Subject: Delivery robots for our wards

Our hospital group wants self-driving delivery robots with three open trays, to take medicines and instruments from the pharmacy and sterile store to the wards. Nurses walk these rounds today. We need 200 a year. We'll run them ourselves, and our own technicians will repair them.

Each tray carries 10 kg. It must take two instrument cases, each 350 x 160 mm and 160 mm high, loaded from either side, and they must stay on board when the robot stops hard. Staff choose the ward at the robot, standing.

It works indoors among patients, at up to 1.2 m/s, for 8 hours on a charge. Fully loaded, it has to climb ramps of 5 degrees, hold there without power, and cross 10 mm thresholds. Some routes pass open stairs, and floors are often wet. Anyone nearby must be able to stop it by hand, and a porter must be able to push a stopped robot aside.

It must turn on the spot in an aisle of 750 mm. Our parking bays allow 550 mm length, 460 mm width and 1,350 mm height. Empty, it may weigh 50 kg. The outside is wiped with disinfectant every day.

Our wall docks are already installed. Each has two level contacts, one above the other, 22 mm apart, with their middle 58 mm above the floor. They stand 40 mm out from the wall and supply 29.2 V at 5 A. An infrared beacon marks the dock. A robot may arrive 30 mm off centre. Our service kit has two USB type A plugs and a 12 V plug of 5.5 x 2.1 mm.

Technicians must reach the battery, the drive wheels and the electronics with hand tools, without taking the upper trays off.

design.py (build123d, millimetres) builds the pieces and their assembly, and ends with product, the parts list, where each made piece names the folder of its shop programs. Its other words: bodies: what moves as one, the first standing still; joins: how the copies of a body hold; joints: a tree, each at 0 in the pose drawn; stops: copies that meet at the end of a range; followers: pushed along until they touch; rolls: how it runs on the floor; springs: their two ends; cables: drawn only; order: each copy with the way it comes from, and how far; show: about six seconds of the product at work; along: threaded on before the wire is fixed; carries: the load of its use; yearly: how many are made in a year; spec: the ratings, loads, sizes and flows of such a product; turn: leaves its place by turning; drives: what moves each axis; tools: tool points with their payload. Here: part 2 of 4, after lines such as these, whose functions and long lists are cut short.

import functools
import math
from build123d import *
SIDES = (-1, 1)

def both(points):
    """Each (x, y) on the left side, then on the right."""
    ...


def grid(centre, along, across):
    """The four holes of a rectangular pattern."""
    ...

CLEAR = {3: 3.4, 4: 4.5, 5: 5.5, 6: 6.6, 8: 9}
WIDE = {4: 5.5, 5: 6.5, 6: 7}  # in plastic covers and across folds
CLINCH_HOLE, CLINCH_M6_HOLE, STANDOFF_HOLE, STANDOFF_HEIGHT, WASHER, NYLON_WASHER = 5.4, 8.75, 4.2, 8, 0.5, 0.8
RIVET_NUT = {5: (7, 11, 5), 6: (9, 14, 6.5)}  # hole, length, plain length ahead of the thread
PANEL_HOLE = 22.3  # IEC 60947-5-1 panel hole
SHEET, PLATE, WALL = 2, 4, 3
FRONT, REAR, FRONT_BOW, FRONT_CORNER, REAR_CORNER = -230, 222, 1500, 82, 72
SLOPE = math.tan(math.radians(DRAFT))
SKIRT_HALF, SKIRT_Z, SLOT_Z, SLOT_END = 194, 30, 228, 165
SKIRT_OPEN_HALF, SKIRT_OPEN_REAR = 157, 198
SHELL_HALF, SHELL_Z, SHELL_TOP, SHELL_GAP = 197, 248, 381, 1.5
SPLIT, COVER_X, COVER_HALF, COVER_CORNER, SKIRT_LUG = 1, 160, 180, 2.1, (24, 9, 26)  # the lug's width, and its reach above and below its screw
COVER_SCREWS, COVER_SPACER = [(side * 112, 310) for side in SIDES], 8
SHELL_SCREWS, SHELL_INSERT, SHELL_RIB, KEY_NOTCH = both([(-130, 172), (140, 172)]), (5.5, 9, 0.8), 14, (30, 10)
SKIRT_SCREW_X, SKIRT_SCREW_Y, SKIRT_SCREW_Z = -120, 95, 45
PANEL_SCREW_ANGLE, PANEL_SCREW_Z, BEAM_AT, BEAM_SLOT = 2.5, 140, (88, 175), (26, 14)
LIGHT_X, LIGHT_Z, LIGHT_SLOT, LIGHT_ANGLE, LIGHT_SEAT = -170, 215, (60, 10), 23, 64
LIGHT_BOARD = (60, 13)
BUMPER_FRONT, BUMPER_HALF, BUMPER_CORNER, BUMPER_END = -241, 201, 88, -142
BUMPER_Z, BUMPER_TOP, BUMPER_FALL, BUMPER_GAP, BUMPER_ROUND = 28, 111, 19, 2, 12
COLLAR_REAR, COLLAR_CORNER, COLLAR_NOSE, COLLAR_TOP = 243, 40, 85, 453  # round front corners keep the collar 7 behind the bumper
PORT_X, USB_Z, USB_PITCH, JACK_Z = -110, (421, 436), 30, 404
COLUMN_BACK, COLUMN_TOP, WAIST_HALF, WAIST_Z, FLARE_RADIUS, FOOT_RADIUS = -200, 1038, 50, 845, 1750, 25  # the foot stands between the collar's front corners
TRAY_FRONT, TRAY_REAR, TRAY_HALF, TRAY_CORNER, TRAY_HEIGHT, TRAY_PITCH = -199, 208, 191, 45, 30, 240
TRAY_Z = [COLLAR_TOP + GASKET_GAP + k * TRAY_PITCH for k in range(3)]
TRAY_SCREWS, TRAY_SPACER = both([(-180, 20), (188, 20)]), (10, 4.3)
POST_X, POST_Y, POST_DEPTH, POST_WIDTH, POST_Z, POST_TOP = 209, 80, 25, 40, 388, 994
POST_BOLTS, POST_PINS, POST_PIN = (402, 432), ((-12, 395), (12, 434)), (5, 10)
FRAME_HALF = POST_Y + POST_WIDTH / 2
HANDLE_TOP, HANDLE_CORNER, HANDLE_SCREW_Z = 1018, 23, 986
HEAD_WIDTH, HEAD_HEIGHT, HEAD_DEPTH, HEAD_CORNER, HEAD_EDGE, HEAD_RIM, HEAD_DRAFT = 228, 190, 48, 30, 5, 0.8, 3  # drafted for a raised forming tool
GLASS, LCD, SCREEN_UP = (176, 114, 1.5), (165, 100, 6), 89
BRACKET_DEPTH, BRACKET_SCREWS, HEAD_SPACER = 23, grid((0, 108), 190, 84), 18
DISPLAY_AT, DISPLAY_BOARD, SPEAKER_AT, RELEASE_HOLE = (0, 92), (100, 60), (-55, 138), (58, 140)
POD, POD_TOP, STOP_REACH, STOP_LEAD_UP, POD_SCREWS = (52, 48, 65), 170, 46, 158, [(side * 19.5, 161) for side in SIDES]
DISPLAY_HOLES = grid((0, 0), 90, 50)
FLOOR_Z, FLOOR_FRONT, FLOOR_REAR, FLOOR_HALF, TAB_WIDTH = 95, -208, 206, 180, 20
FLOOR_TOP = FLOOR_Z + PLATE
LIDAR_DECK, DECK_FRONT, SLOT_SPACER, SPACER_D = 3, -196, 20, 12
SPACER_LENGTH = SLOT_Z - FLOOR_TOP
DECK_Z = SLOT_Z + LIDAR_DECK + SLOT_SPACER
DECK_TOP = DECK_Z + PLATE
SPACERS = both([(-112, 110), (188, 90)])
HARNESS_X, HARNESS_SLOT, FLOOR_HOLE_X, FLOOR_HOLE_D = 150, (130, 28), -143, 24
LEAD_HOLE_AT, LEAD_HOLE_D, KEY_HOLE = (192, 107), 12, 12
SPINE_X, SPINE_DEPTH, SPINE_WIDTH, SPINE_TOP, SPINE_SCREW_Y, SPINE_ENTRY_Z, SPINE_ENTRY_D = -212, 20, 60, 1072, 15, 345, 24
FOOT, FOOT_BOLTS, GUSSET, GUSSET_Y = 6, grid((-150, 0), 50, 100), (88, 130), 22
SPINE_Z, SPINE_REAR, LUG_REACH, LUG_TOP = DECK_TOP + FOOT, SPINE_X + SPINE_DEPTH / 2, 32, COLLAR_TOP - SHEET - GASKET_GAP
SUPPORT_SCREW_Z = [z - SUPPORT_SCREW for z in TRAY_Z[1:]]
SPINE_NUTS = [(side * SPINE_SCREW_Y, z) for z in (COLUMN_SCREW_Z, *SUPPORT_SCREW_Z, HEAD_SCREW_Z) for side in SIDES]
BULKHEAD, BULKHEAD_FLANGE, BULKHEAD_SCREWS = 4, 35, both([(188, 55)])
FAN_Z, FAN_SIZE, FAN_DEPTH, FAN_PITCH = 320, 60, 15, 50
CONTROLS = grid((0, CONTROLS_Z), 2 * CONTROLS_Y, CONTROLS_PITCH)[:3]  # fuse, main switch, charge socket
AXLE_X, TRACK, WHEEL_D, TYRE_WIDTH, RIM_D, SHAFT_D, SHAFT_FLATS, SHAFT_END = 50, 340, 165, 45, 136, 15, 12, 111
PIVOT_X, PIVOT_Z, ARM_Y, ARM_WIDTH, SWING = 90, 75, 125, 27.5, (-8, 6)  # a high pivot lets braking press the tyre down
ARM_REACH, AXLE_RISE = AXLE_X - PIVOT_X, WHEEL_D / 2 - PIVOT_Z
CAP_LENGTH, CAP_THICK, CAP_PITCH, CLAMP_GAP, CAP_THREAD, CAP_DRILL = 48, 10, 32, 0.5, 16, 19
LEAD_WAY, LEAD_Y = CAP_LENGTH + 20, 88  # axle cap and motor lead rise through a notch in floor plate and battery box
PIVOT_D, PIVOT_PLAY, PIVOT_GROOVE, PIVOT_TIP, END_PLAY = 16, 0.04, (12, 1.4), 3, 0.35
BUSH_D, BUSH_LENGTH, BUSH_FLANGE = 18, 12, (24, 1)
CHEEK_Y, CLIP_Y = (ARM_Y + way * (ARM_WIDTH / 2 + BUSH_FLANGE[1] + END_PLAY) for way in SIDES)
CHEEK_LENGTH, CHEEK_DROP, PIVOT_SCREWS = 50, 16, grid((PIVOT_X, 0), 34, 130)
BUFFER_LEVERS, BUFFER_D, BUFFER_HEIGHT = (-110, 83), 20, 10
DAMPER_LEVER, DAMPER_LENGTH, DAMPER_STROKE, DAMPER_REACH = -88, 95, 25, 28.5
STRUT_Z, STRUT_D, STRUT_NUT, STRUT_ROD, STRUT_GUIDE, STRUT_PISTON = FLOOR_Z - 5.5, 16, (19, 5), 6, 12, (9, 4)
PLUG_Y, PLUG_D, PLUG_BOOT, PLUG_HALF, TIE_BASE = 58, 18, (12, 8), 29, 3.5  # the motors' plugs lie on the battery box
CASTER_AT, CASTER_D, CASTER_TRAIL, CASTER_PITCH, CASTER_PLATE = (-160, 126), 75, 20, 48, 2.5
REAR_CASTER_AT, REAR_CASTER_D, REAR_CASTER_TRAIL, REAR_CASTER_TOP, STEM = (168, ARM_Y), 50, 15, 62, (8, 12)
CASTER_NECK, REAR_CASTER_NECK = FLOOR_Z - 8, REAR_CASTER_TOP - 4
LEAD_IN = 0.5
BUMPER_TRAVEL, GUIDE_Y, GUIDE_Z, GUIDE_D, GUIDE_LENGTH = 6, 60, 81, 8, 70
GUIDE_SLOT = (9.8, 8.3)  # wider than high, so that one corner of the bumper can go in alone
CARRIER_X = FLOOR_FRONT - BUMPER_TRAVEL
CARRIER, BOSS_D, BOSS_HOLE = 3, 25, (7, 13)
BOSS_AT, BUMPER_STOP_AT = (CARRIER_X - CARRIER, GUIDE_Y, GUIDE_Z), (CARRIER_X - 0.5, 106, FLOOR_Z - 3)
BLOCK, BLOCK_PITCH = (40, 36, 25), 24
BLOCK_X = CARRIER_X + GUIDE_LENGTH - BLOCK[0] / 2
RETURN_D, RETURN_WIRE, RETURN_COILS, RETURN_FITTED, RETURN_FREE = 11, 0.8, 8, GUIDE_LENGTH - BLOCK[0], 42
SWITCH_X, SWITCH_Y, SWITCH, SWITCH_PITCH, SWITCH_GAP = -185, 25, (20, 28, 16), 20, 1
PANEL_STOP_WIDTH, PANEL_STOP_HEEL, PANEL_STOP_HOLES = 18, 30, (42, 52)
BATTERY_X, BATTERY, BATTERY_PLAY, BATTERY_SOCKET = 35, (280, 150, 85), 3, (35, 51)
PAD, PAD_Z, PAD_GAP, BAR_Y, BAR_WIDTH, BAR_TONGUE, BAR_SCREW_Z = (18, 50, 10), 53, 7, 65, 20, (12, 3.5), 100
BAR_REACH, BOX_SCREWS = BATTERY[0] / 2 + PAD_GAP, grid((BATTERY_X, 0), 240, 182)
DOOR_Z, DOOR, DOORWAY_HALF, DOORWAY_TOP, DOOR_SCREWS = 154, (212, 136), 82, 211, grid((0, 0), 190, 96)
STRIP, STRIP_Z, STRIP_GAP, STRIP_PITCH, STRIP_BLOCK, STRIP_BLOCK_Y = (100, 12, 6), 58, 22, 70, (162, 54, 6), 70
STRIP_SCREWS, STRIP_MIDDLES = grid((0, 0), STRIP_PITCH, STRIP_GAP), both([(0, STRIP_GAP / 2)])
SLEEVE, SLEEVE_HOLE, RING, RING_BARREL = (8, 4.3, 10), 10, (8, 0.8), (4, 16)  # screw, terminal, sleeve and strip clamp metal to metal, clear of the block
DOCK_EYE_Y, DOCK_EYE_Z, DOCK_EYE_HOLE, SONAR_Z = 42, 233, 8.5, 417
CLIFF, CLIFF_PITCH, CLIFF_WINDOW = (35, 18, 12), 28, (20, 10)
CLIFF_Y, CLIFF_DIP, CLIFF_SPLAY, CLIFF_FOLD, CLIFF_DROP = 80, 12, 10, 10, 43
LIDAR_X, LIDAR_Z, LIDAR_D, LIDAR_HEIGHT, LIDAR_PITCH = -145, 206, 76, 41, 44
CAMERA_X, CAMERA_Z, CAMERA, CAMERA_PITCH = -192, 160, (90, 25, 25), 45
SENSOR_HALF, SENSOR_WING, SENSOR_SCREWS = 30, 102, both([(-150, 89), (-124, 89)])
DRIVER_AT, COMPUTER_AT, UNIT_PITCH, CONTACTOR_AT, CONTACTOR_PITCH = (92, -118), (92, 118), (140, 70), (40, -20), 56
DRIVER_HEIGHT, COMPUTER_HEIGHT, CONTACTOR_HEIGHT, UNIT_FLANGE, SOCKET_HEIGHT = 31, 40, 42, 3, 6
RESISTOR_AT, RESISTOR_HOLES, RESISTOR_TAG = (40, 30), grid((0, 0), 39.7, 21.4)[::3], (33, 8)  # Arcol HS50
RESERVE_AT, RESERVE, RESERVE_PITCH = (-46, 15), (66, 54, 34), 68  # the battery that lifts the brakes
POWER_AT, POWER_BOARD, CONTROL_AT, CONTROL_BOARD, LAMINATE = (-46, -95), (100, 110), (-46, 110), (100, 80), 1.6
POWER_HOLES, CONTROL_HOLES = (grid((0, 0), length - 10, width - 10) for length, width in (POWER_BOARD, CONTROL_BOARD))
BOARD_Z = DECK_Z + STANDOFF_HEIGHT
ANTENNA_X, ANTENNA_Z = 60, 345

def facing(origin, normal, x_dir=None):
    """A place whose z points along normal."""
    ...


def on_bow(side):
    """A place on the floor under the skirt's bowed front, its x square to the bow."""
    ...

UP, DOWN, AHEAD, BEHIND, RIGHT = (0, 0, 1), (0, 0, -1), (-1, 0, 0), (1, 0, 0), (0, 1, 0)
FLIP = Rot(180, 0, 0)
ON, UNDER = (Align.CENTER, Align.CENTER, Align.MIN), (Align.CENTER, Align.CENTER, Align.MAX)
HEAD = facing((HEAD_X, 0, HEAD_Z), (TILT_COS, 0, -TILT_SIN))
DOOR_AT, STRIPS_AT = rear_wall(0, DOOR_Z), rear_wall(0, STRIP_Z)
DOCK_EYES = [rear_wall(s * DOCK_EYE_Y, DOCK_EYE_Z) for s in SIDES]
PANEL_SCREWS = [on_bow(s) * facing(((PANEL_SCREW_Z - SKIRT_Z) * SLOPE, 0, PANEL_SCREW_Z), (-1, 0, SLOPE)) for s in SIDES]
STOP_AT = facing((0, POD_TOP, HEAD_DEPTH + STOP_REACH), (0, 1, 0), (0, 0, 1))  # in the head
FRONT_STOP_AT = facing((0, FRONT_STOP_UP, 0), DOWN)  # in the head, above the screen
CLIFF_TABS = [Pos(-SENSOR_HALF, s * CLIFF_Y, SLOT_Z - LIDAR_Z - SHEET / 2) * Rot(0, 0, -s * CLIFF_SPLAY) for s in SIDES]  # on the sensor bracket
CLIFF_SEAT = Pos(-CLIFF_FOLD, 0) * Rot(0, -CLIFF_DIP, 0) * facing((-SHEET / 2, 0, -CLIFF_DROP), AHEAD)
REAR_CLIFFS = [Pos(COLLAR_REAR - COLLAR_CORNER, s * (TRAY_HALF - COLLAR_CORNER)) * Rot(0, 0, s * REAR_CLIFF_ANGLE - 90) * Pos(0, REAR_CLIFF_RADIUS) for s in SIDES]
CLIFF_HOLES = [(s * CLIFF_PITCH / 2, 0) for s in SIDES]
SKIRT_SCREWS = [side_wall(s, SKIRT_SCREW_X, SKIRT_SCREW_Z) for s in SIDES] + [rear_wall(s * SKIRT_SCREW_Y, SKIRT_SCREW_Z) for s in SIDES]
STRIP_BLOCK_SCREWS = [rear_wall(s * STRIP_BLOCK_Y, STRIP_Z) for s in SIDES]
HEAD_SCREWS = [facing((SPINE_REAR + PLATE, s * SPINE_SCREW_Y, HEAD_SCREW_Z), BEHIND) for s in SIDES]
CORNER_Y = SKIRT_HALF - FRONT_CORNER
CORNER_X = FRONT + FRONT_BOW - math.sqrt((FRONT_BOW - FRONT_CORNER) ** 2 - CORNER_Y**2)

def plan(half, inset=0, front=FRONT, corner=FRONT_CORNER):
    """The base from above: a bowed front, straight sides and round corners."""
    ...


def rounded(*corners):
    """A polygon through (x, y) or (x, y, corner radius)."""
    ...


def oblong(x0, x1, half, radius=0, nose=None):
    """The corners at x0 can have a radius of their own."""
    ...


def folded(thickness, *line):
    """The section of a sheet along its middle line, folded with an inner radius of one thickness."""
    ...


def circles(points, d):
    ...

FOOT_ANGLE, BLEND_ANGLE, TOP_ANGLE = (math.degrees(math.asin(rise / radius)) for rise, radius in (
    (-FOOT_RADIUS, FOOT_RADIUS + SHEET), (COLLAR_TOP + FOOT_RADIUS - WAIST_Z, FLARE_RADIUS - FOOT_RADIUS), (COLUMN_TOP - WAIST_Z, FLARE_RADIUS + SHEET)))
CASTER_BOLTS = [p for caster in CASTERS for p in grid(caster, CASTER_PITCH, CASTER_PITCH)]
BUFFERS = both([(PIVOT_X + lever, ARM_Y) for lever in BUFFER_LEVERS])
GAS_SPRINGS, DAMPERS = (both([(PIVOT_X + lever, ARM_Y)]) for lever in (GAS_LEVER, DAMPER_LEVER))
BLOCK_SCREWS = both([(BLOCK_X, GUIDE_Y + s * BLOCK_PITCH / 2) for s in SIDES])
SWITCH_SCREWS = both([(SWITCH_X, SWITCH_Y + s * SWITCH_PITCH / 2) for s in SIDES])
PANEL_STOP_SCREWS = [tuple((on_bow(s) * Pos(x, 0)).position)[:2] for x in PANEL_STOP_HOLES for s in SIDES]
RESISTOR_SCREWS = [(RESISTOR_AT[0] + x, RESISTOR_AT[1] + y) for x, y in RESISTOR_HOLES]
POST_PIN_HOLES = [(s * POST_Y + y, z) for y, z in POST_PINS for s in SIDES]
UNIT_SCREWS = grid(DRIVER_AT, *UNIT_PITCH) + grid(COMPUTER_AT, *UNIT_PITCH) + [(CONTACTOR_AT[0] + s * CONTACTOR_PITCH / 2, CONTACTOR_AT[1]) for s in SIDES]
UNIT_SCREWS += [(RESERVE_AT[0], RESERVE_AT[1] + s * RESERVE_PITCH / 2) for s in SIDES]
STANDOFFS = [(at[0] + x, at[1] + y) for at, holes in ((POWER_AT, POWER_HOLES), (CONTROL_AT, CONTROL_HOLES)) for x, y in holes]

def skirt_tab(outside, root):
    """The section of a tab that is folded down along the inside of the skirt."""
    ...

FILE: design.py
def make_floor_plate():
    wheel, tyre, clamp, shaft = WHEEL_D / 2 + 7, (TRACK - TYRE_WIDTH) / 2 - 3, LEAD_WAY / 2, LEAD_Y - 6
    well = [(wheel, 200), (wheel, tyre, 4), (clamp, tyre, 4), (clamp, shaft, 4)]
    with BuildPart() as plate:
        with BuildSketch(Plane.XY.offset(FLOOR_Z)):
            add(oblong(FLOOR_FRONT, FLOOR_REAR, FLOOR_HALF, 60))
            for side in SIDES:
                add(rounded(*[(AXLE_X + way * x, side * y, *r) for way in SIDES for x, y, *r in well[::-way]]), mode=Mode.SUBTRACT)
            add(circles(SPACERS, CLEAR[6]), mode=Mode.SUBTRACT)
            add(circles(BLOCK_SCREWS, CLEAR[4]), mode=Mode.SUBTRACT)
            add(circles(SENSOR_SCREWS, KEY_HOLE), mode=Mode.SUBTRACT)  # a driver reaches the sensor bracket from below
            add(circles([(FLOOR_HOLE_X, 0)], FLOOR_HOLE_D), mode=Mode.SUBTRACT)
            add(circles([LEAD_HOLE_AT], LEAD_HOLE_D), mode=Mode.SUBTRACT)
            add(circles(CASTER_BOLTS, CLINCH_M6_HOLE), mode=Mode.SUBTRACT)
            add(circles(GAS_SPRINGS + DAMPERS, STRUT_D + 0.5), mode=Mode.SUBTRACT)
            for points, d in ((BUFFERS, 6), (PIVOT_SCREWS, 5), (PANEL_STOP_SCREWS + BOX_SCREWS, 4), (SWITCH_SCREWS, 3)):
                add(circles(points, d), mode=Mode.SUBTRACT)
            with Locations(*grid((BATTERY_X, 0), 2 * BAR_REACH + PLATE, 2 * BAR_Y)):
                RectangleRounded(PLATE + 1, BAR_TONGUE[0] + 1.2, 0.5, mode=Mode.SUBTRACT)
        extrude(amount=PLATE)
        tab = extrude(Plane.YZ.offset(SKIRT_SCREW_X) * skirt_tab(SKIRT_HALF, FLOOR_HALF), TAB_WIDTH / 2, both=True)
        mirror(tab, Plane.XZ)
        tab = extrude(Plane.XZ.offset((SKIRT_SCREW_Y + STRIP_BLOCK_Y) / 2) * skirt_tab(REAR, FLOOR_REAR), (SKIRT_SCREW_Y - STRIP_BLOCK_Y + TAB_WIDTH) / 2, both=True)
        mirror(tab, Plane.XZ)
        with Locations(*SKIRT_SCREWS, *STRIP_BLOCK_SCREWS):
            Hole(4 / 2, 10)
    return plate.part


def make_deck_spacer():
    with BuildPart() as spacer:
        Cylinder(SPACER_D / 2, SPACER_LENGTH, align=ON)
        chamfer(spacer.edges().filter_by(GeomType.CIRCLE), LEAD_IN)
        with Locations((0, 0, 0), (0, 0, SPACER_LENGTH)):
            Hole(6 / 2, CAP_DRILL)
    return spacer.part


def make_middle_deck():
    with BuildPart() as deck:
        with BuildSketch():
            add(plan(SKIRT_HALF, 13))
            add(oblong(DECK_FRONT, SLOT_END - 8, 300), mode=Mode.INTERSECT)
            add(oblong(0, SKIRT_OPEN_REAR - 1, SKIRT_OPEN_HALF - 1, 39))
            add(circles(SPACERS, CLEAR[6]), mode=Mode.SUBTRACT)
            add(circles(SENSOR_SCREWS, CLINCH_HOLE), mode=Mode.SUBTRACT)
            add(circles([(LIDAR_X, 0)], LIDAR_D + 4), mode=Mode.SUBTRACT)
            with Locations((HARNESS_X, 0)):
                SlotOverall(*HARNESS_SLOT, rotation=90, mode=Mode.SUBTRACT)
        extrude(amount=LIDAR_DECK)
    return deck.part


def make_upper_deck():
    with BuildPart() as deck:
        with BuildSketch():
            add(plan(SHELL_HALF, 11))
            add(oblong(FRONT, REAR, COVER_HALF - SPLIT), mode=Mode.INTERSECT)  # the upper shell's ends slide past
            add(circles(SPACERS, CLEAR[6]), mode=Mode.SUBTRACT)
            add(circles(FOOT_BOLTS, CLEAR[8]), mode=Mode.SUBTRACT)
            add(circles(STANDOFFS, STANDOFF_HOLE), mode=Mode.SUBTRACT)
            add(circles(BULKHEAD_SCREWS, CLINCH_M6_HOLE), mode=Mode.SUBTRACT)
            add(circles(RESISTOR_SCREWS, 3), mode=Mode.SUBTRACT)
            add(circles(UNIT_SCREWS, 4), mode=Mode.SUBTRACT)
            add(circles(SHELL_SCREWS, WIDE[4]), mode=Mode.SUBTRACT)
            with Locations((HARNESS_X, 0)):
                SlotOverall(*HARNESS_SLOT, rotation=90, mode=Mode.SUBTRACT)
            with Locations(POWER_AT, CONTROL_AT), GridLocations(0, 14, 1, 4):  # air comes in under the boards
                SlotOverall(60, 6, mode=Mode.SUBTRACT)
        extrude(amount=PLATE)
    return deck.part


def make_bulkhead():
    middle, top = BULKHEAD / 2, COLLAR_TOP - SHEET - DECK_TOP
    with BuildPart() as bulkhead:
        section = folded(BULKHEAD, (-BULKHEAD_FLANGE, middle), (-middle, middle), (-middle, top - middle), (-BULKHEAD_FLANGE, top - middle))
        extrude(Plane.XZ * section, FRAME_HALF, both=True)
        with Locations(*[(0, side * FRAME_HALF, top - 2 * BULKHEAD - 2) for side in SIDES]):  # a driver passes the top flange
            Box(100, 120, 20, align=ON, mode=Mode.SUBTRACT)
        ears = [(y, z - DECK_TOP) for y, z in COVER_SCREWS]
        with BuildSketch(Plane.YZ), Locations(*ears):  # for the rear cover
            RectangleRounded(TAB_WIDTH + 14, TAB_WIDTH, 4)
        extrude(amount=-BULKHEAD)
        with BuildSketch(Plane.YZ):
            add(circles(ears, 4))
            add(circles([(0, FAN_Z - DECK_TOP)], FAN_SIZE - 4))
            add(circles(grid((0, FAN_Z - DECK_TOP), FAN_PITCH, FAN_PITCH), 4))
            add(circles([(side * POST_Y, z - DECK_TOP) for z in POST_BOLTS for side in SIDES], WIDE[6]))
            add(circles([(y, z - DECK_TOP) for y, z in POST_PIN_HOLES], POST_PIN[0]))
            add(circles([(y, z - DECK_TOP) for y, z in CONTROLS], PANEL_HOLE))
        extrude(amount=-BULKHEAD, mode=Mode.SUBTRACT)
        with Locations(*[(x - POST_X, y, 0) for x, y in SPACERS[2:] + BULKHEAD_SCREWS]):
            Hole(CLEAR[6] / 2, 2 * BULKHEAD)
        with Locations(*[(x - POST_X, y, top) for x, y in TRAY_SCREWS[2:]]):
            Hole(4 / 2, 2 * BULKHEAD)
    return bulkhead.part


def make_spine():
    with BuildPart() as spine:
        with BuildSketch():
            RectangleRounded(SPINE_DEPTH, SPINE_WIDTH, 3)
            RectangleRounded(SPINE_DEPTH - 2 * SHEET, SPINE_WIDTH - 2 * SHEET, 1, mode=Mode.SUBTRACT)
        extrude(amount=SPINE_TOP - SPINE_Z)
        with BuildSketch(Plane.YZ):
            add(circles([(y, z - SPINE_Z) for y, z in SPINE_NUTS], RIVET_NUT[5][0]))
            add(circles([(0, SPINE_ENTRY_Z - SPINE_Z)], SPINE_ENTRY_D))
        extrude(amount=SPINE_DEPTH, mode=Mode.SUBTRACT)
    return spine.part


def make_spine_foot():
    edge = [(SPINE_X - SPINE_DEPTH / 2, 38, 3), (-195, 66, 10), (-108, 66, 10)]
    with BuildPart() as foot:
        extrude(rounded(*[(x, side * y, r) for side in SIDES for x, y, r in edge[::side]]), FOOT)
        extrude(circles(FOOT_BOLTS, CLEAR[8]), FOOT, mode=Mode.SUBTRACT)
    return foot.part


def make_spine_gusset():
    with BuildPart() as gusset:
        extrude(rounded((6, 0), (GUSSET[0], 0), (GUSSET[0], 10), (10, GUSSET[1]), (0, GUSSET[1]), (0, 6)), PLATE / 2, both=True)
    return gusset.part


def make_spine_lug():
    with BuildPart() as lug:
        half = SPINE_WIDTH / 2
        extrude(rounded((0, -half), (LUG_REACH, -half, 5), (LUG_REACH, half, 5), (0, half)), PLATE)
        extrude(circles([(x - SPINE_REAR, y) for x, y in TRAY_SCREWS[:2]], 4), PLATE, mode=Mode.SUBTRACT)
    return lug.part


def make_battery_box():
    """A tunnel with play all round, in which the pack slides on the floor plate. Four tabs on its roof hold the stops."""
    wall, low, high, end = BATTERY[1] / 2 + BATTERY_PLAY + SHEET / 2, SHEET / 2, BATTERY[2] + BATTERY_PLAY + SHEET / 2, BAR_REACH - SHEET / 2
    with BuildPart() as box:
        hat = folded(SHEET, (-100, low), (-wall, low), (-wall, high), (wall, high), (wall, low), (100, low))
        extrude(Plane.YZ * hat, BATTERY[0] / 2, both=True)
        tabs = folded(SHEET, (-end, BAR_SCREW_Z + 8), (-end, high), (end, high), (end, BAR_SCREW_Z + 8))
        for side in SIDES:
            extrude(Plane.XZ.offset(side * BAR_Y) * tabs, BAR_WIDTH / 2, both=True)
        extrude(Plane.YZ * circles([(side * BAR_Y, BAR_SCREW_Z) for side in SIDES], CLINCH_HOLE), BAR_REACH, both=True, mode=Mode.SUBTRACT)
        with Locations(*[(x - BATTERY_X, y) for x, y in BOX_SCREWS]):
            Hole(WIDE[4] / 2, 2 * SHEET)
        with BuildSketch(Plane.XZ):
            with Locations((0, high / 2 + 4)), GridLocations(88, 0, 3, 1):
                RectangleRounded(66, 44, 10)
            with Locations((AXLE_X - BATTERY_X, 0)):
                RectangleRounded(LEAD_WAY, 20, 4)
        extrude(amount=100, both=True, mode=Mode.SUBTRACT)
    return box.part


def make_battery_stop():
    """Its tongue stands in a slot of the floor plate, and one screw at the top draws its pad against the pack."""
    edge = [(BAR_TONGUE[0] / 2, -BAR_TONGUE[1], 2), (BAR_TONGUE[0] / 2, 0, 0), (BAR_WIDTH / 2, 0, 1), (BAR_WIDTH / 2, BAR_SCREW_Z + 7, 5)]
    with BuildPart() as stop:
        extrude(rounded(*[(side * x, y, r) for side in SIDES for x, y, r in edge[::side]]), PLATE)
        with Locations((0, BAR_SCREW_Z)):
            Hole(WIDE[4] / 2)
    return stop.part


def make_battery_pad():
    """Drawn free; its stop squeezes it by three tenths."""
    with BuildPart() as pad:
        with BuildSketch():
            RectangleRounded(*PAD[:2], 3)
        extrude(amount=PAD[2])
    return pad.part


def make_panel_stop():
    """Stands behind the black panel and the skirt's lug, takes their screw, and takes a kick."""
    low = PLATE / 2
    upright = [((z - SKIRT_Z) * SLOPE + 2 * WALL + PLATE / 2 + 0.05, z - FLOOR_TOP) for z in (PANEL_SCREW_Z + 9, PANEL_SCREW_Z - 13)]
    with BuildPart() as stop:
        extrude(Plane.XZ * folded(PLATE, *upright, (PANEL_STOP_HEEL, low), (PANEL_STOP_HOLES[1] + 7, low)), PANEL_STOP_WIDTH / 2, both=True)
        with Locations(*[(x, 0) for x in PANEL_STOP_HOLES]):
            Hole(CLEAR[4] / 2)
        with Locations(Pos(0, 0, -FLOOR_TOP) * on_bow(1).inverse() * PANEL_SCREWS[1]):
            Hole(4 / 2, 14)
    return stop.part


def make_sensor_bracket():
    """Hangs under the middle deck, and comes out behind the black panel; its origin is the middle of the lidar's foot."""
    low, high, wall, front = -SHEET / 2, SLOT_Z - LIDAR_Z - SHEET / 2, 46, CAMERA_X - LIDAR_X + SHEET / 2
    dip, leg = math.radians(CLIFF_DIP), CLIFF_DROP + CLIFF[1] / 2
    with BuildPart() as bracket:
        hat = folded(SHEET, (-SENSOR_WING, high), (-wall, high), (-wall, low), (wall, low), (wall, high), (SENSOR_WING, high))
        extrude(Plane.YZ * hat, SENSOR_HALF, both=True)
        extrude(Plane.XZ * folded(SHEET, (0, low), (front, low), (front, CAMERA_Z - LIDAR_Z - 12)), 32, both=True)
        with GridLocations(LIDAR_PITCH, LIDAR_PITCH, 2, 2):
            Hole(CLEAR[3] / 2)
        with Locations(*[(x - LIDAR_X, y) for x, y in SENSOR_SCREWS]):
            Hole(WIDE[4] / 2)
        with Locations(facing((front, 0, CAMERA_Z - LIDAR_Z), BEHIND)), GridLocations(CAMERA_PITCH, 0, 2, 1):
            Hole(CLEAR[3] / 2, SHEET)
        section = Plane.XZ * folded(SHEET, (CLIFF_FOLD, 0), (-CLIFF_FOLD, 0), (leg * math.sin(dip) - CLIFF_FOLD, -leg * math.cos(dip)))
        for tab in CLIFF_TABS:
            extrude(tab * section, CLIFF[0] / 2 + 1, both=True)
            with Locations(tab * CLIFF_SEAT), Locations(*CLIFF_HOLES):
                Hole(CLEAR[3] / 2, 2 * SHEET)
    return bracket.part


# Suspension and bumper guides

ARM_JAW, ARM_SOLE, ARM_STEM = AXLE_RISE + SHAFT_FLATS / 2 - CLAMP_GAP, REAR_CASTER_TOP - PIVOT_Z, REAR_CASTER_AT[0] - PIVOT_X


def arm_pad(x, radius):
    """A corner on the rocker's nose or tail, which lie flat on their buffers at the ends of the swing."""
    swing = math.radians(SWING[x > 0])
    return x, (FLOOR_Z - BUFFER_HEIGHT - PIVOT_Z) / math.cos(swing) - x * math.tan(swing), radius


ARM_SEAT = arm_pad(DAMPER_LEVER - 9, 20)  # from here back the nose is level, for the damper's rod
DAMPER_IN = PIVOT_Z + ARM_SEAT[1] - (STRUT_Z - DAMPER_REACH)


def arm_corners():
    """About the pivot."""
    nose, tail = BUFFER_LEVERS[0] - 12, BUFFER_LEVERS[1] + 12
    jaw, slot, flat = ARM_REACH - CAP_LENGTH / 2, SHAFT_D / 2 + 0.1, AXLE_RISE - SHAFT_FLATS / 2
    return [(nose, ARM_SOLE, 2), (tail, ARM_SOLE, 2), arm_pad(tail, 2), arm_pad(40, 20),
            (16, ARM_JAW, 20), (ARM_REACH + slot, ARM_JAW, 1), (ARM_REACH + slot, flat, 3.1), (ARM_REACH - slot, flat, 3.1),
            (ARM_REACH - slot, ARM_JAW, 1), (jaw, ARM_JAW, 2), (jaw, ARM_SEAT[1], 7), ARM_SEAT, arm_pad(nose, 2)]


def make_swing_arm():
    with BuildPart() as arm:
        extrude(Plane.XZ * rounded(*arm_corners()), ARM_WIDTH / 2, both=True)
        with Locations(Plane.XZ):
            Hole(BUSH_D / 2)
        chamfer(arm.edges(Select.LAST).filter_by(GeomType.CIRCLE), LEAD_IN)
        with Locations((ARM_REACH, 0, ARM_JAW)), GridLocations(CAP_PITCH, 0, 2, 1):
            Hole(6 / 2, CAP_DRILL)
        with Locations((ARM_STEM, 0)):
            Hole(STEM[0] / 2)
    return arm.part


def make_axle_cap():
    with BuildPart() as cap:
        with BuildSketch():
            RectangleRounded(CAP_LENGTH, ARM_WIDTH - 1.5, 3)
            with GridLocations(CAP_PITCH, 0, 2, 1):
                Circle(CLEAR[6] / 2, mode=Mode.SUBTRACT)
        extrude(amount=-CAP_THICK)
    return cap.part


def make_pivot_bracket():
    """About the middle of the pivot shaft."""
    cheek, high = CHEEK_Y - PLATE / 2, FLOOR_Z - PIVOT_Z - PLATE / 2
    half, low = CHEEK_LENGTH / 2, -CHEEK_DROP
    with BuildPart() as bracket:
        extrude(Plane.YZ * folded(PLATE, (-cheek, low), (-cheek, high), (cheek, high), (cheek, low)), half, both=True)
        extrude(Plane.XZ * rounded((-half, low, 20), (half, low, 20), (half, FLOOR_Z), (-half, FLOOR_Z)), CLIP_Y, both=True, mode=Mode.INTERSECT)
        with Locations(Plane.XZ):
            Hole(PIVOT_D / 2)
        with Locations(*[(x - PIVOT_X, y) for x, y in PIVOT_SCREWS]):
            Hole(CLEAR[5] / 2)
    return bracket.part


def make_pivot_shaft():
    """Carries both rockers, and so keeps the drive wheels parallel."""
    with BuildPart() as shaft:
        Cylinder((PIVOT_D - PIVOT_PLAY) / 2, 2 * (CLIP_Y + PIVOT_GROOVE[1] + PIVOT_TIP))
        chamfer(shaft.edges().filter_by(GeomType.CIRCLE), 2 * LEAD_IN)
        with BuildSketch(Plane.XY.offset(CLIP_Y), Plane.XY.offset(-CLIP_Y - PIVOT_GROOVE[1])):  # grooves for DIN 6799 clips, size 12
            Circle(PIVOT_D)
            Circle(PIVOT_GROOVE[0] / 2, mode=Mode.SUBTRACT)
        extrude(amount=PIVOT_GROOVE[1], mode=Mode.SUBTRACT)
    return shaft.part


def tube(outside, inside, length):
    with BuildPart() as part:
        Cylinder(outside / 2, length, align=ON)
        Hole(inside / 2)
    return part.part


def make_bumper_spring():
    return tube(RETURN_D, RETURN_D - 2 * RETURN_WIRE, RETURN_FITTED)


def guide_slot():
    with BuildSketch(Plane.YZ) as slot:
        with Locations((0, FLOOR_Z - GUIDE_Z)):
            SlotOverall(*GUIDE_SLOT)
    return slot.sketch


def make_guide_block():
    with BuildPart() as block:
        Box(*BLOCK, align=ON)
        extrude(guide_slot(), BLOCK[0], both=True, mode=Mode.SUBTRACT)
        with GridLocations(0, BLOCK_PITCH, 1, 2):
            Hole(4 / 2, CAP_DRILL)
    return block.part


def make_bumper_carrier():
    with BuildPart() as carrier:
        with BuildSketch():
            with Locations((0, 5)):
                RectangleRounded(2 * GUIDE_Y + 26, 32, 5)
            with GridLocations(2 * GUIDE_Y, 0, 2, 1):
                Circle(6.4 / 2, mode=Mode.SUBTRACT)
        extrude(amount=CARRIER)
    return carrier.part


def mitre(x, y, z):
    """Length and mitre of a rod that reaches from this place forward to the inside of the bumper."""
    bow = FRONT_BOW - WALL - 0.1 - (z - BUMPER_Z) * SLOPE
    return x - (BUMPER_FRONT + FRONT_BOW - math.sqrt(bow**2 - y**2)), math.degrees(math.atan(math.hypot(y / bow, SLOPE)))


def mitred_rod(length, angle):
    with BuildPart() as rod:
        Cylinder(BOSS_D / 2, length + 5, align=UNDER)
        split(bisect_by=Plane(Pos(0, 0, -length) * Rot(0, -angle, 0)))
    return rod.part


def make_bumper_stop():
    """Meets the edge of the floor plate when a corner is struck."""
    return mitred_rod(*mitre(*BUMPER_STOP_AT))


def make_bumper_boss():
    with BuildPart() as boss:
        add(mitred_rod(*mitre(*BOSS_AT)))
        Hole(BOSS_HOLE[0] / 2, BOSS_HOLE[1])
        with Locations((0, 0, -BOSS_HOLE[1])):
            Cone(0, BOSS_HOLE[0] / 2, 0.3 * BOSS_HOLE[0], align=UNDER, mode=Mode.SUBTRACT)
    return boss.part


# Circuit boards


def bare_board(size, holes):
    with BuildPart() as board:
        with BuildSketch():
            Rectangle(*size)
            add(circles(holes, 3.2), mode=Mode.SUBTRACT)
        extrude(amount=LAMINATE)
    return board.part


def make_power_board():
    return bare_board(POWER_BOARD, POWER_HOLES)


def make_motion_controller():
    return bare_board(CONTROL_BOARD, CONTROL_HOLES)


def make_light_board():
    with BuildPart() as board:
        Box(*LIGHT_BOARD, LAMINATE, align=ON)
    return board.part


# Standard parts

NUT_M8 = (13, 6.8)  # across flats, height


def make_button_screw(d, length):
    """ISO 7380"""
    head, height, key = {3: (5.7, 1.65, 2), 4: (7.6, 2.2, 2.5), 5: (9.5, 2.75, 3), 6: (10.5, 3.3, 4), 8: (14, 4.4, 5)}[d]
    with BuildPart() as screw:
        with BuildSketch(Plane.XZ):
            with BuildLine():
                Polyline((key * 0.7, height), (0, height), (0, -length), (d / 2, -length), (d / 2, 0), (head / 2, 0), (head / 2, height / 6))
                RadiusArc((key * 0.7, height), (head / 2, height / 6), head * 0.6)
            make_face()
        revolve()
        with BuildSketch(Plane.XY.offset(height)):
            RegularPolygon(key / 2, 6, major_radius=False)
        extrude(amount=-height * 0.6, mode=Mode.SUBTRACT)
    return screw.part


def make_cap_screw(d, length):
    """ISO 4762"""
    head, key = {3: (5.5, 2.5), 4: (7, 3), 5: (8.5, 4), 6: (10, 5)}[d]
    with BuildPart() as screw:
        Cylinder(head / 2, d, align=ON)
        Cylinder(d / 2, length, align=UNDER)
        with BuildSketch(Plane.XY.offset(d)):
            RegularPolygon(key / 2, 6, major_radius=False)
        extrude(amount=-d / 2, mode=Mode.SUBTRACT)
    return screw.part


def hexagon(flats, height, bore=0, depth=None, stud=None):
    """A hexagon on z = 0, with a tapped hole from above and a stud (diameter, length) below."""
    with BuildPart() as part:
        with BuildSketch():
            RegularPolygon(flats / 2, 6, major_radius=False)
        extrude(amount=height)
        if bore:
            with Locations((0, 0, height)):
                Hole(bore / 2, depth)
        if stud:
            Cylinder(stud[0] / 2, stud[1], align=UNDER)
    return part.part


def stepped(*steps, bore=0):
    """A round part from (diameter, z0, z1) steps."""
    with BuildPart() as part:
        for d, z0, z1 in steps:
            with Locations((0, 0, z0)):
                Cylinder(d / 2, z1 - z0, align=ON)
        if bore:
            Hole(bore / 2)
    return part.part


def make_rivet_nut(d):
    hole, length, plain = RIVET_NUT[d]  # without its thin head and the bulge that setting raises
    with BuildPart() as nut:
        Cylinder(hole / 2, length, align=UNDER)
        CounterBoreHole(d / 2, d / 2 + 0.4, plain)
    return nut.part


def make_pivot_clip():
    """DIN 6799"""
    with BuildPart() as clip:
        Cylinder(23 / 2, 1.3, align=ON)
        Hole(PIVOT_GROOVE[0] / 2)
        with Locations((8, 0)):
            Box(16, 10, 4, mode=Mode.SUBTRACT)
    return clip.part


def make_guide_screw():
    """ISO 7379"""
    with BuildPart() as screw:
        add(stepped((6, -11, 0), (GUIDE_D, 0, GUIDE_LENGTH), (13, GUIDE_LENGTH, GUIDE_LENGTH + 5.5)))
        with BuildSketch(screw.faces().sort_by(Axis.Z)[-1]):
            RegularPolygon(2, 6, major_radius=False)
        extrude(amount=-3.3, mode=Mode.SUBTRACT)
    return screw.part


# Bought units

SHAFT_TIP, SHAFT_SHOULDER = SHAFT_END - TRACK / 2, ARM_Y + ARM_WIDTH / 2 - TRACK / 2


def make_motor_stator():
    """About the middle of the wheel, z outward."""
    with BuildPart() as stator:
        add(stepped((21, SHAFT_SHOULDER, -15), (116, -15, 3), (SHAFT_D, 3, 23)))
        with BuildSketch(Plane.XY.offset(SHAFT_TIP)):
            Circle(SHAFT_D / 2)
            Rectangle(2 * SHAFT_D, SHAFT_FLATS, mode=Mode.INTERSECT)
        extrude(amount=SHAFT_SHOULDER - SHAFT_TIP)
    return stator.part


def make_motor_brake():  # coil, springs and friction disc are drawn as one ring
    return stepped((90, 3, 15), bore=SHAFT_D)


def make_motor_rotor():  # its two ball bearings are drawn as plain bores
    with BuildPart() as rotor:
        add(stepped((RIM_D, -TYRE_WIDTH / 2, TYRE_WIDTH / 2), (48, -26, 26)))
        add(stepped((21.1, -26, 0), (117, -15.1, 15.1), (SHAFT_D + 0.1, 0, 23.5)), mode=Mode.SUBTRACT)
    return rotor.part


def make_tyre():
    with BuildPart() as tyre:
        Cylinder(WHEEL_D / 2, TYRE_WIDTH)
        fillet(tyre.edges().filter_by(GeomType.CIRCLE), 10)
        Hole(RIM_D / 2)
    return tyre.part


def kingpin(neck, play=0):
    return stepped((8 + 2 * play, neck - 16, neck), (11 + 2 * play, neck - 18 - 2 * play, neck - 16 + play))

def make_caster_plate():
    """The parts of a caster are drawn about the floor under its swivel."""
    with BuildPart() as plate:
        with BuildSketch(Plane.XY.offset(FLOOR_Z)):
            RectangleRounded(CASTER_PITCH + 12, CASTER_PITCH + 12, 6)
            with GridLocations(CASTER_PITCH, CASTER_PITCH, 2, 2):
                Circle(CLEAR[6] / 2, mode=Mode.SUBTRACT)
        extrude(amount=-CASTER_PLATE)
        add(stepped((36, CASTER_NECK, FLOOR_Z)))
        add(kingpin(CASTER_NECK))
    return plate.part


def make_caster_stem():
    with BuildPart() as stem:
        with Locations((0, 0, REAR_CASTER_NECK)):
            add(hexagon(22, REAR_CASTER_TOP - REAR_CASTER_NECK))
        add(stepped((STEM[0], REAR_CASTER_TOP, REAR_CASTER_TOP + STEM[1])))
        add(kingpin(REAR_CASTER_NECK))
    return stem.part


def make_caster_fork(d, trail, neck):
    with BuildPart() as fork:
        web = rounded((-12, neck - 4), (-12, neck - 24, 8), (trail - 4, d / 2 - 10, 8), (trail + 14, d / 2 - 10, 8), (trail + 14, neck - 18, 8), (13, neck - 4))
        extrude(Plane.XZ * web, 7, both=True)
        add(stepped((32, neck - 6, neck - 0.05)))
        add(kingpin(neck, 0.05), mode=Mode.SUBTRACT)
        with Locations(facing((trail, 0, d / 2), RIGHT)):
            Hole(8.1 / 2)
    return fork.part


def make_caster_wheel(d):
    with BuildPart() as wheel:
        with Locations((0, 0, -13.1), (0, 0, 13.1)):
            Cylinder(d / 2, 12)
        fillet(wheel.edges().filter_by(GeomType.CIRCLE), 3)
        Cylinder(8 / 2, 30)
    return wheel.part


def make_strut(length, stroke):
    """The threaded body of a gas spring or a damper; its gas, oil and valves are not drawn"""
    with BuildPart() as strut:
        Cylinder(STRUT_D / 2, length, align=ON)
        add(stepped((STRUT_ROD + 0.1, 0, STRUT_GUIDE), (STRUT_PISTON[0] + 0.1, STRUT_GUIDE, STRUT_GUIDE + stroke + STRUT_PISTON[1])), mode=Mode.SUBTRACT)
    return strut.part


def make_strut_rod(reach):
    """Right out, about the mouth of its body."""
    with BuildPart() as rod:
        add(stepped((STRUT_ROD, STRUT_ROD / 2 - reach, STRUT_GUIDE), (STRUT_PISTON[0], STRUT_GUIDE, STRUT_GUIDE + STRUT_PISTON[1])))
        with Locations((0, 0, STRUT_ROD / 2 - reach)):
            Sphere(STRUT_ROD / 2, arc_size2=0, align=UNDER)
    return rod.part


def make_motor_plug():
    return stepped((PLUG_BOOT[0], 0, PLUG_HALF + 10), (PLUG_D, PLUG_BOOT[1], PLUG_HALF))


def make_motor_socket():
    with BuildPart() as socket:
        add(stepped((PLUG_D, PLUG_HALF, 2 * PLUG_HALF - PLUG_BOOT[1]), (PLUG_BOOT[0], PLUG_HALF, 2 * PLUG_HALF)))
        add(stepped((PLUG_BOOT[0] + 0.1, PLUG_HALF, PLUG_HALF + 11)), mode=Mode.SUBTRACT)
    return socket.part


def make_ring_terminal():
    d, reach = RING_BARREL
    with BuildPart() as terminal:
        with BuildSketch():
            Circle(RING[0] / 2)
            Rectangle(reach - d, d - 1, align=(Align.MIN, Align.CENTER))
            Circle(SLEEVE[1] / 2, mode=Mode.SUBTRACT)
        extrude(amount=RING[1])
        with Locations(facing((reach, 0, d / 2 + 0.2), BEHIND)):
            Cylinder(d / 2, reach / 2, align=UNDER)
    return terminal.part


def make_battery():
    rear, (across, up) = BATTERY[0] / 2, BATTERY_SOCKET
    with BuildPart() as battery:
        Box(*BATTERY, align=ON)
        fillet(battery.edges().filter_by(Axis.X), 5)
        with Locations((rear, 0, up)), GridLocations(0, 2 * across, 1, 2):  # XT60 socket and data socket
            Box(16, 16, 9)
        with BuildSketch(Plane.XY.offset(22)):  # pull handle
            add(oblong(rear - 10, rear + 30, 50, 10))
            add(oblong(rear - 10, rear + 24, 44, 4), mode=Mode.SUBTRACT)
        extrude(amount=10)
    return battery.part


def make_lidar():
    with BuildPart() as lidar:
        add(stepped((LIDAR_D, 0, 24), (LIDAR_D - 8, 24, LIDAR_HEIGHT)))
        fillet(lidar.edges().sort_by(Axis.Z)[-1], 3)
        with GridLocations(LIDAR_PITCH, LIDAR_PITCH, 2, 2):
            Hole(3 / 2, 7)
    return lidar.part


def make_depth_camera():
    with BuildPart() as camera:
        with BuildSketch():
            SlotOverall(*CAMERA[:2])
        extrude(amount=CAMERA[2])
        with GridLocations(CAMERA_PITCH, 0, 2, 1):
            Hole(3 / 2, 7)
        with Locations((0, 0, CAMERA[2])), GridLocations(25, 0, 3, 1):
            Hole(5, 1)
    return camera.part


def make_cliff_sensor():
    with BuildPart() as sensor:
        with BuildSketch():
            SlotOverall(*CLIFF[:2])
            add(circles(CLIFF_HOLES, 3), mode=Mode.SUBTRACT)
        extrude(amount=CLIFF[2])
        with Locations((0, 0, CLIFF[2])), GridLocations(10, 0, 2, 1):
            Hole(4, 1)
    return sensor.part


def make_bumper_switch():
    with BuildPart() as switch:
        Box(*SWITCH)
        with GridLocations(0, SWITCH_PITCH, 1, 2):
            Hole(CLEAR[3] / 2)
        add(facing((0, 0, 0), BEHIND) * stepped((5.1, -SWITCH[0] / 2, 0), (7.1, 0, BUMPER_TRAVEL + 2)), mode=Mode.SUBTRACT)
    return switch.part


def make_switch_plunger():
    return stepped((5, CARRIER_X + SWITCH_GAP - SWITCH_X, 0), (7, 0, 2))


def cased_unit(height, plugs):
    """A case on a flange, with cooling ribs at its sides and its sockets on top."""
    with BuildPart() as unit:
        Box(UNIT_PITCH[0] + 10, 97, UNIT_FLANGE, align=ON)
        Box(UNIT_PITCH[0] - 14, 97, height, align=ON)
        with GridLocations(*UNIT_PITCH, 2, 2):
            Hole(CLEAR[4] / 2)
        with Locations((0, 0, 6)), GridLocations(14, 97, 8, 2):
            Box(6, 8, height, align=ON, mode=Mode.SUBTRACT)
        with Locations(*[(x, y, height) for x, y in plugs.values()]):
            Box(16, 11, SOCKET_HEIGHT, align=ON)
    return unit.part


def make_contactor():
    with BuildPart() as contactor:
        with BuildSketch():
            SlotOverall(CONTACTOR_PITCH + 14, 16)
            with GridLocations(CONTACTOR_PITCH, 0, 2, 1):
                Circle(CLEAR[4] / 2, mode=Mode.SUBTRACT)
        extrude(amount=UNIT_FLANGE)
        Box(42, 36, CONTACTOR_HEIGHT, align=ON)
    return contactor.part


def make_release_battery():
    with BuildPart() as battery:
        with BuildSketch():
            SlotOverall(RESERVE_PITCH + 14, 16, rotation=90)
            with GridLocations(0, RESERVE_PITCH, 1, 2):
                Circle(CLEAR[4] / 2, mode=Mode.SUBTRACT)
        extrude(amount=UNIT_FLANGE)
        Box(*RESERVE, align=ON)
    return battery.part


def make_brake_resistor():
    with BuildPart() as resistor:
        Box(49, 29, SHEET, align=ON)
        Box(49, 14, 15, align=ON)
        with Locations((0, 0, RESISTOR_TAG[1])):
            Box(2 * RESISTOR_TAG[0] + 5, 4, 2, align=UNDER)
        with Locations(*RESISTOR_HOLES):
            Hole(3.2 / 2)
    return resistor.part


def make_tie_mount():
    """With its tie drawn up round a motor's socket that lies along x."""
    with BuildPart() as mount:
        Box(19, 19, TIE_BASE - 0.5, align=ON)
        with BuildSketch(Plane.YZ), Locations((0, TIE_BASE + PLUG_D / 2)):
            Circle(PLUG_D / 2 + 1.2)
            Circle(PLUG_D / 2, mode=Mode.SUBTRACT)
        extrude(amount=1.8, both=True)
    return mount.part


def make_fan():
    with BuildPart() as fan:
        with BuildSketch():
            RectangleRounded(FAN_SIZE, FAN_SIZE, 4)
            Circle(FAN_SIZE / 2 - 2, mode=Mode.SUBTRACT)
            Circle(13)
            with PolarLocations(20, 7):
                Rectangle(17.5, 4)
            with GridLocations(FAN_PITCH, FAN_PITCH, 2, 2):
                Circle(CLEAR[4] / 2, mode=Mode.SUBTRACT)
        extrude(amount=FAN_DEPTH)
    return fan.part


def make_grommet(length, width, grip):
    with BuildPart() as grommet:
        for grow, z, height, mode in ((4, 0, 1.5, Mode.ADD), (0, 0, -grip, Mode.ADD), (-3, -grip, grip + 1.5, Mode.SUBTRACT)):
            with BuildSketch(Plane.XY.offset(z)):
                SlotOverall(length + grow, width + grow, rotation=90) if length > width else Circle((width + grow) / 2)
            extrude(amount=height, mode=mode)
    return grommet.part


def make_dock_receiver():
    with BuildPart() as receiver:
        Box(28, 14, 12, align=UNDER)
        Cylinder(4, WALL + 1, align=ON)
    return receiver.part


def make_usb_socket():
    with BuildPart() as socket:
        with BuildSketch():
            SlotOverall(USB_PITCH + 9, 11)
        extrude(amount=-8)
        Box(20, 11, 26, align=UNDER)
        Box(12.5, 5.1, 9, align=UNDER, mode=Mode.SUBTRACT)
        with GridLocations(USB_PITCH, 0, 2, 1):
            Hole(3 / 2)
    return socket.part


def make_touchscreen():
    with BuildPart() as screen:
        with BuildSketch():
            RectangleRounded(*GLASS[:2], 4)
        extrude(amount=GLASS[2])
        Box(*LCD, align=ON)
        Box(154, 86, 0.2, align=ON, mode=Mode.SUBTRACT)
    return screen.part


def make_display_board():
    with BuildPart() as board:
        Box(*DISPLAY_BOARD, LAMINATE, align=UNDER)
        Box(DISPLAY_BOARD[0] - 22, DISPLAY_BOARD[1], 8, align=UNDER)
        with Locations(*DISPLAY_HOLES):
            Hole(CLEAR[3] / 2)
    return board.part


def make_stop_button():
    with BuildPart() as button:
        add(stepped((22, -28, 0), (28, 0, 4), (18, 4, 11), (32, 11, 20)))
        fillet(button.edges().sort_by(Axis.Z)[-1], 5)
    return button.part


# The load on the top tray


def make_pump_bottle():
    with BuildPart() as bottle:
        section = rounded((0, 0), (33, 0, 5), (33, 88, 24), (12, 110), (16, 110), (16, 134, 3), (8, 134), (8, 142), (12, 142), (12, 156, 3), (0, 156))
        revolve(Plane.XZ * section)
        with Locations((20, 0, 151)):
            Box(36, 8, 7)
    return bottle.part


# Where the copies lie


def above(points, z):
    return [Pos(x, y, z) for x, y in points]


def below(points, z):
    return [Pos(x, y, z) * FLIP for x, y in points]


def within(frame, places):
    return [frame * place for place in places]


def column_side(side):
    sin, cos = math.sin(math.radians(BLEND_ANGLE)), math.cos(math.radians(BLEND_ANGLE))
    y, z = WAIST_HALF + FLARE_RADIUS - (FLARE_RADIUS + SHEET) * cos, WAIST_Z + (FLARE_RADIUS + SHEET) * sin
    return facing(((FRONT + COLUMN_BACK) / 2, side * y, z), (0, side * cos, -sin), (0, side * sin, cos))


def in_bumper(x, y, z):
    return [facing((x, side * y, z), BEHIND, (0, side * y / FRONT_BOW, SLOPE)) for side in SIDES]


def ahead_of_posts(heights, gap=0):
    return [facing((POST_X - gap, side * POST_Y, z), AHEAD) for z in heights for side in SIDES]


WHEELS = [facing((AXLE_X, s * TRACK / 2, WHEEL_D / 2), (0, s, 0)) for s in SIDES]
CLIFFS = [Pos(LIDAR_X, 0, LIDAR_Z) * tab * CLIFF_SEAT for tab in CLIFF_TABS] + [corner * Pos(0, 0, SHELL_TOP + SHEET + CLIFF[2]) * FLIP for corner in REAR_CLIFFS]
BARS = [facing((BATTERY_X + way * BAR_REACH, s * BAR_Y, FLOOR_TOP), (way, 0, 0), (0, way, 0)) for way in SIDES for s in SIDES]
FUSE_AT, MAIN_SWITCH_AT, SOCKET_AT = ON_BULKHEAD = [facing((POST_X, y, z), BEHIND) for y, z in CONTROLS]
RELEASE_AT = HEAD * Pos(*RELEASE_HOLE, HEAD_DEPTH)
COVER_SPACERS = [facing((POST_X, y, z), BEHIND) for y, z in COVER_SCREWS]
RIB_Z = SHELL_TOP - 8
RIB_Y = SHELL_HALF - WALL - (SHELL_TOP - RIB_Z) * SLOPE - SHELL_RIB / 2
STRIP_SEAT = STRIP_BLOCK[2] - WALL
TERMINALS = within(STRIPS_AT, below(STRIP_MIDDLES, STRIP_SEAT - SLEEVE[2]))
SONAR_AT = facing((COLLAR_REAR, 0, SONAR_Z), BEHIND)
LENSES = [Pos(CORNER_X, -CORNER_Y, LIGHT_Z) * FLIP, Pos(CORNER_X, CORNER_Y, LIGHT_Z)]
USB_PORTS = [facing((PORT_X, TRAY_HALF - SHEET, z), RIGHT) for z in USB_Z]
JACK_AT = facing((PORT_X, TRAY_HALF, JACK_Z), RIGHT)
FAN_AT = facing((POST_X - BULKHEAD, 0, FAN_Z), AHEAD)
ANTENNAS = [facing((ANTENNA_X, s * (SHELL_HALF - WALL - 0.1 - (SHELL_TOP - ANTENNA_Z) * SLOPE), ANTENNA_Z), (0, -s, SLOPE)) for s in SIDES]
DISPLAY = HEAD * Pos(*DISPLAY_AT, BRACKET_DEPTH + PLATE - STANDOFF_HEIGHT)
GUIDES = [facing((CARRIER_X, s * GUIDE_Y, GUIDE_Z), BEHIND) for s in SIDES]
SWITCH_Z, CAP_Z = FLOOR_Z - SWITCH[2] / 2, WHEEL_D / 2 + SHAFT_FLATS / 2 + CAP_THICK
BOX_TOP = FLOOR_TOP + BATTERY[2] + BATTERY_PLAY + SHEET
LEAD_Z, PLUG_Z = BOX_TOP + 7, BOX_TOP + TIE_BASE + PLUG_D / 2
PLUGS = [facing((0, s * PLUG_Y, PLUG_Z), BEHIND) for s in SIDES]
WASHERS = (SKIRT_SCREWS + within(STRIPS_AT, below(STRIP_SCREWS, -WALL)) + above(SHELL_SCREWS, DECK_TOP) + above(PANEL_STOP_SCREWS, FLOOR_TOP + PLATE)
           + [place * Pos(0, 0, z) for places, z in ((TERMINALS, RING[1]), (STRIP_BLOCK_SCREWS, STRIP_SEAT), (COVER_SPACERS, COVER_SPACER + WALL + 0.2)) for place in places])
ON_WASHERS = [place * Pos(0, 0, WASHER) for place in WASHERS]
PANEL_WASHERS = [place * Pos(0, 0, 0.3) for place in PANEL_SCREWS]  # wave washers, drawn flat
BOTTLES = [(x + 68 * k, y) for x, y in ((-112, 50), (-112, 120)) for k in range(5)]

SCREWS = {  # standard, diameter, length, places; those that join metal to metal take medium thread lock, those near ABS a nylon patch
    "Caster bolt": ("ISO4762", 6, 12, below(CASTER_BOLTS, FLOOR_Z - CASTER_PLATE)),
    "Pivot bracket screw": ("ISO4762", 5, 8, below(PIVOT_SCREWS, FLOOR_Z - PLATE - WASHER)),
    "Spacer screw": ("ISO4762", 6, 16, below(SPACERS, FLOOR_Z)),
    "Axle screw": ("ISO4762", 6, 25, above(grid((AXLE_X, 0), CAP_PITCH, 2 * ARM_Y), CAP_Z)),  # 6 N m
    "Cliff sensor screw": ("ISO7380", 3, 6, [place for sensor in CLIFFS[:2] for place in within(sensor, below(CLIFF_HOLES, -SHEET))]
                           + [place for sensor in CLIFFS[2:] for place in within(sensor, above(CLIFF_HOLES, CLIFF[2] + SHEET))]),
    "Switch screw": ("ISO4762", 3, 20, below(SWITCH_SCREWS, FLOOR_Z - SWITCH[2])),
    "Guide block screw": ("ISO7380", 4, 16, above(BLOCK_SCREWS, FLOOR_TOP)),
    "Panel stop screw": ("ISO7380", 4, 8, ON_WASHERS[12:16]),
    "Battery box screw": ("ISO7380", 4, 8, above(BOX_SCREWS, FLOOR_TOP + SHEET)),
    "Battery stop screw": ("ISO7380", 4, 12, [bar * Pos(0, BAR_SCREW_Z, PLATE) for bar in BARS]),
    "Skirt screw": ("ISO7380", 4, 8, ON_WASHERS[:4]),
    "Strip screw": ("ISO7380", 4, 12, ON_WASHERS[4:8]),
    "Terminal screw": ("ISO7380", 4, 16, ON_WASHERS[16:18]),  # 1.2 N m
    "Strip block screw": ("ISO7380", 4, 12, ON_WASHERS[18:20]),
    "Cover screw": ("ISO7380", 4, 8, ON_WASHERS[20:]),
    "Door screw": ("ISO7380", 5, 16, within(DOOR_AT, above(DOOR_SCREWS, WALL + WASHER))),
    "Lidar screw": ("ISO7380", 3, 6, below(grid((LIDAR_X, 0), LIDAR_PITCH, LIDAR_PITCH), LIDAR_Z - SHEET)),
    "Camera screw": ("ISO7380", 3, 6, [facing((CAMERA_X + SHEET, s * CAMERA_PITCH / 2, CAMERA_Z), BEHIND) for s in SIDES]),
    "Middle deck screw": ("ISO7380", 4, 8, below(SENSOR_SCREWS, SLOT_Z - SHEET)),
    "Panel screw": ("ISO7380", 4, 12, [place * Pos(0, 0, WASHER) for place in PANEL_WASHERS]),
    "Shell screw": ("ISO7380", 4, 8, ON_WASHERS[8:12]),
    "Spine bolt": ("ISO7380", 8, 20, below(FOOT_BOLTS, DECK_Z)),
    "Upper deck screw": ("ISO4762", 6, 16, above(SPACERS[:2], DECK_TOP) + above(SPACERS[2:], DECK_TOP + BULKHEAD)),
    "Bulkhead screw": ("ISO4762", 6, 12, above(BULKHEAD_SCREWS, DECK_TOP + BULKHEAD)),
    "Unit screw": ("ISO7380", 4, 8, above(UNIT_SCREWS, DECK_TOP + UNIT_FLANGE)),
    "Resistor screw": ("ISO7380", 3, 6, above(RESISTOR_SCREWS, DECK_TOP + SHEET)),
    "Board screw": ("ISO7380", 3, 6, above(STANDOFFS, BOARD_Z + LAMINATE) + within(DISPLAY, below(DISPLAY_HOLES, -LAMINATE))),
    "Fan screw": ("ISO7380", 4, 20, within(FAN_AT, above(grid((0, 0), FAN_PITCH, FAN_PITCH), FAN_DEPTH))),
    "Post bolt": ("ISO4762", 6, 20, ahead_of_posts(POST_BOLTS, BULKHEAD)),
    "Port screw": ("ISO7380", 3, 6, [port * Pos(s * USB_PITCH / 2, 0, SHEET) for port in USB_PORTS for s in SIDES]),
    "Column screw": ("ISO7380", 5, 16, [facing((COLUMN_BACK, y, z), BEHIND) for y, z in SPINE_NUTS[:2]]),
    "Support screw": ("ISO7380", 5, 16, [facing((COLUMN_BACK + SHEET, y, z), BEHIND) for y, z in SPINE_NUTS[2:6]] + ahead_of_posts(SUPPORT_SCREW_Z, SHEET)),
    "Tray screw": ("ISO7380", 4, 8, [place for z in TRAY_Z[1:] for place in above(TRAY_SCREWS, z + SHEET + NYLON_WASHER)]),
    "Bottom tray screw": ("ISO7380", 4, 16, above(TRAY_SCREWS, TRAY_Z[0] + SHEET + NYLON_WASHER)),
    "Handle screw": ("ISO7380", 4, 8, ahead_of_posts([HANDLE_SCREW_Z])),
    "Neck screw": ("ISO7380", 5, 16, HEAD_SCREWS),
    "Head screw": ("ISO7380", 4, 8, within(HEAD, above(BRACKET_SCREWS, HEAD_DEPTH))),
    "Pod screw": ("ISO7380", 4, 8, within(HEAD, below(POD_SCREWS, HEAD_DEPTH - WALL))),
}
PLACES = {name: row[3] for name, row in SCREWS.items()} | {  # each comes in along its own z
    "Pivot bush": [facing((PIVOT_X, s * ARM_Y + way * ARM_WIDTH / 2, PIVOT_Z), (0, way, 0)) for s in SIDES for way in SIDES],
    "Rubber buffer": below(BUFFERS, FLOOR_Z),
    "Strut nut": below(GAS_SPRINGS + DAMPERS, FLOOR_Z) + above(GAS_SPRINGS + DAMPERS, FLOOR_TOP),
    "Skirt lug": [place * Pos(0, 0, -2 * WALL - 0.05) for place in PANEL_SCREWS],
    "Shell rib": above(both([(0, RIB_Y)]), RIB_Z),
    "Shell insert": below(SHELL_SCREWS, SHELL_Z),
    "Cover spacer": COVER_SPACERS,
    "Terminal sleeve": within(STRIPS_AT, below(STRIP_MIDDLES, STRIP_SEAT)),
    "Ring terminal": TERMINALS,
    "Lock nut": above(FOOT_BOLTS, SPINE_Z),
    "Battery stop": BARS,
    "Battery pad": [bar * Pos(0, PAD_Z) * FLIP for bar in BARS],
    "Cliff sensor": CLIFFS,
    "Dock receiver": [eye * Pos(0, 0, -WALL) for eye in DOCK_EYES],
    "Post pin": [facing((POST_X - BULKHEAD - 1, y, z), AHEAD) for y, z in POST_PIN_HOLES],
    "Post seal": below(both([(POST_X + POST_DEPTH / 2, POST_Y)]), COLLAR_TOP - SHEET),
    "Tray spacer": above(TRAY_SCREWS, COLLAR_TOP) + below(TRAY_SCREWS[:2], COLLAR_TOP - SHEET),
    "Tray washer": [place for z in TRAY_Z for place in above(TRAY_SCREWS, z + SHEET)],
    "Panel washer": PANEL_WASHERS,
    "Head boss": within(HEAD, above(BRACKET_SCREWS, BRACKET_DEPTH)),
    "Deck spacer": above(SPACERS, FLOOR_TOP),
    "Slot spacer": above(SPACERS, SLOT_Z + LIDAR_DECK),
    "Guide block": below(both([(BLOCK_X, GUIDE_Y)]), FLOOR_Z),
    "Guide screw": GUIDES,
    "Carrier insert": [guide * Pos(0, 0, -CARRIER) for guide in GUIDES],
    "Insert": ahead_of_posts([HANDLE_SCREW_Z], -SHEET - 0.2) + within(HEAD, above(BRACKET_SCREWS, BRACKET_DEPTH) + below(POD_SCREWS, HEAD_DEPTH)),
    "Head spacer": within(HEAD, above(BRACKET_SCREWS, BRACKET_DEPTH + PLATE)),
    "Clinch nut": above(SENSOR_SCREWS, SLOT_Z + LIDAR_DECK) + [place for z in TRAY_Z[1:] for place in below(TRAY_SCREWS, z - SHEET)]
                  + [bar * Pos(0, BAR_SCREW_Z, -SHEET) * FLIP for bar in BARS],
    "Clinch nut M6": above(CASTER_BOLTS, FLOOR_TOP) + below(BULKHEAD_SCREWS, DECK_Z),
    "Spring washer M4": WASHERS,
    "Spring washer M5": within(DOOR_AT, above(DOOR_SCREWS, WALL)) + below(PIVOT_SCREWS, FLOOR_Z - PLATE),
    "Standoff": above(STANDOFFS, DECK_Z) + within(DISPLAY, below(DISPLAY_HOLES, STANDOFF_HEIGHT)),
    "Rivet nut M5": [facing((SPINE_REAR, y, z), BEHIND) for y, z in SPINE_NUTS] + ahead_of_posts(SUPPORT_SCREW_Z) + within(DOOR_AT, above(DOOR_SCREWS, 0)),
    "Rivet nut M6": ahead_of_posts(POST_BOLTS),
    "Panel nut": [place * Pos(0, 0, -wall) * FLIP for places, wall in ((ON_BULKHEAD, BULKHEAD), ([RELEASE_AT], WALL), ([SONAR_AT], SHEET), ([HEAD * STOP_AT, HEAD * FRONT_STOP_AT], WALL)) for place in places],
    "Fuse holder": [FUSE_AT],
    "Main switch": [MAIN_SWITCH_AT],
    "Charge socket": [SOCKET_AT],
    "Brake release switch": [RELEASE_AT],
    "Strip block": [STRIPS_AT * Pos(0, 0, -WALL)],
    "Charging strip": within(STRIPS_AT, above(STRIP_MIDDLES, STRIP_SEAT)),
    "Lead grommet": [Pos(*LEAD_HOLE_AT, FLOOR_TOP), HEAD * Pos(0, STOP_LEAD_UP, HEAD_DEPTH)],
    "Deck grommet": [Pos(HARNESS_X, 0, z) for z in (SLOT_Z + LIDAR_DECK, DECK_TOP)],
    "Floor grommet": [Pos(FLOOR_HOLE_X, 0, FLOOR_TOP)],
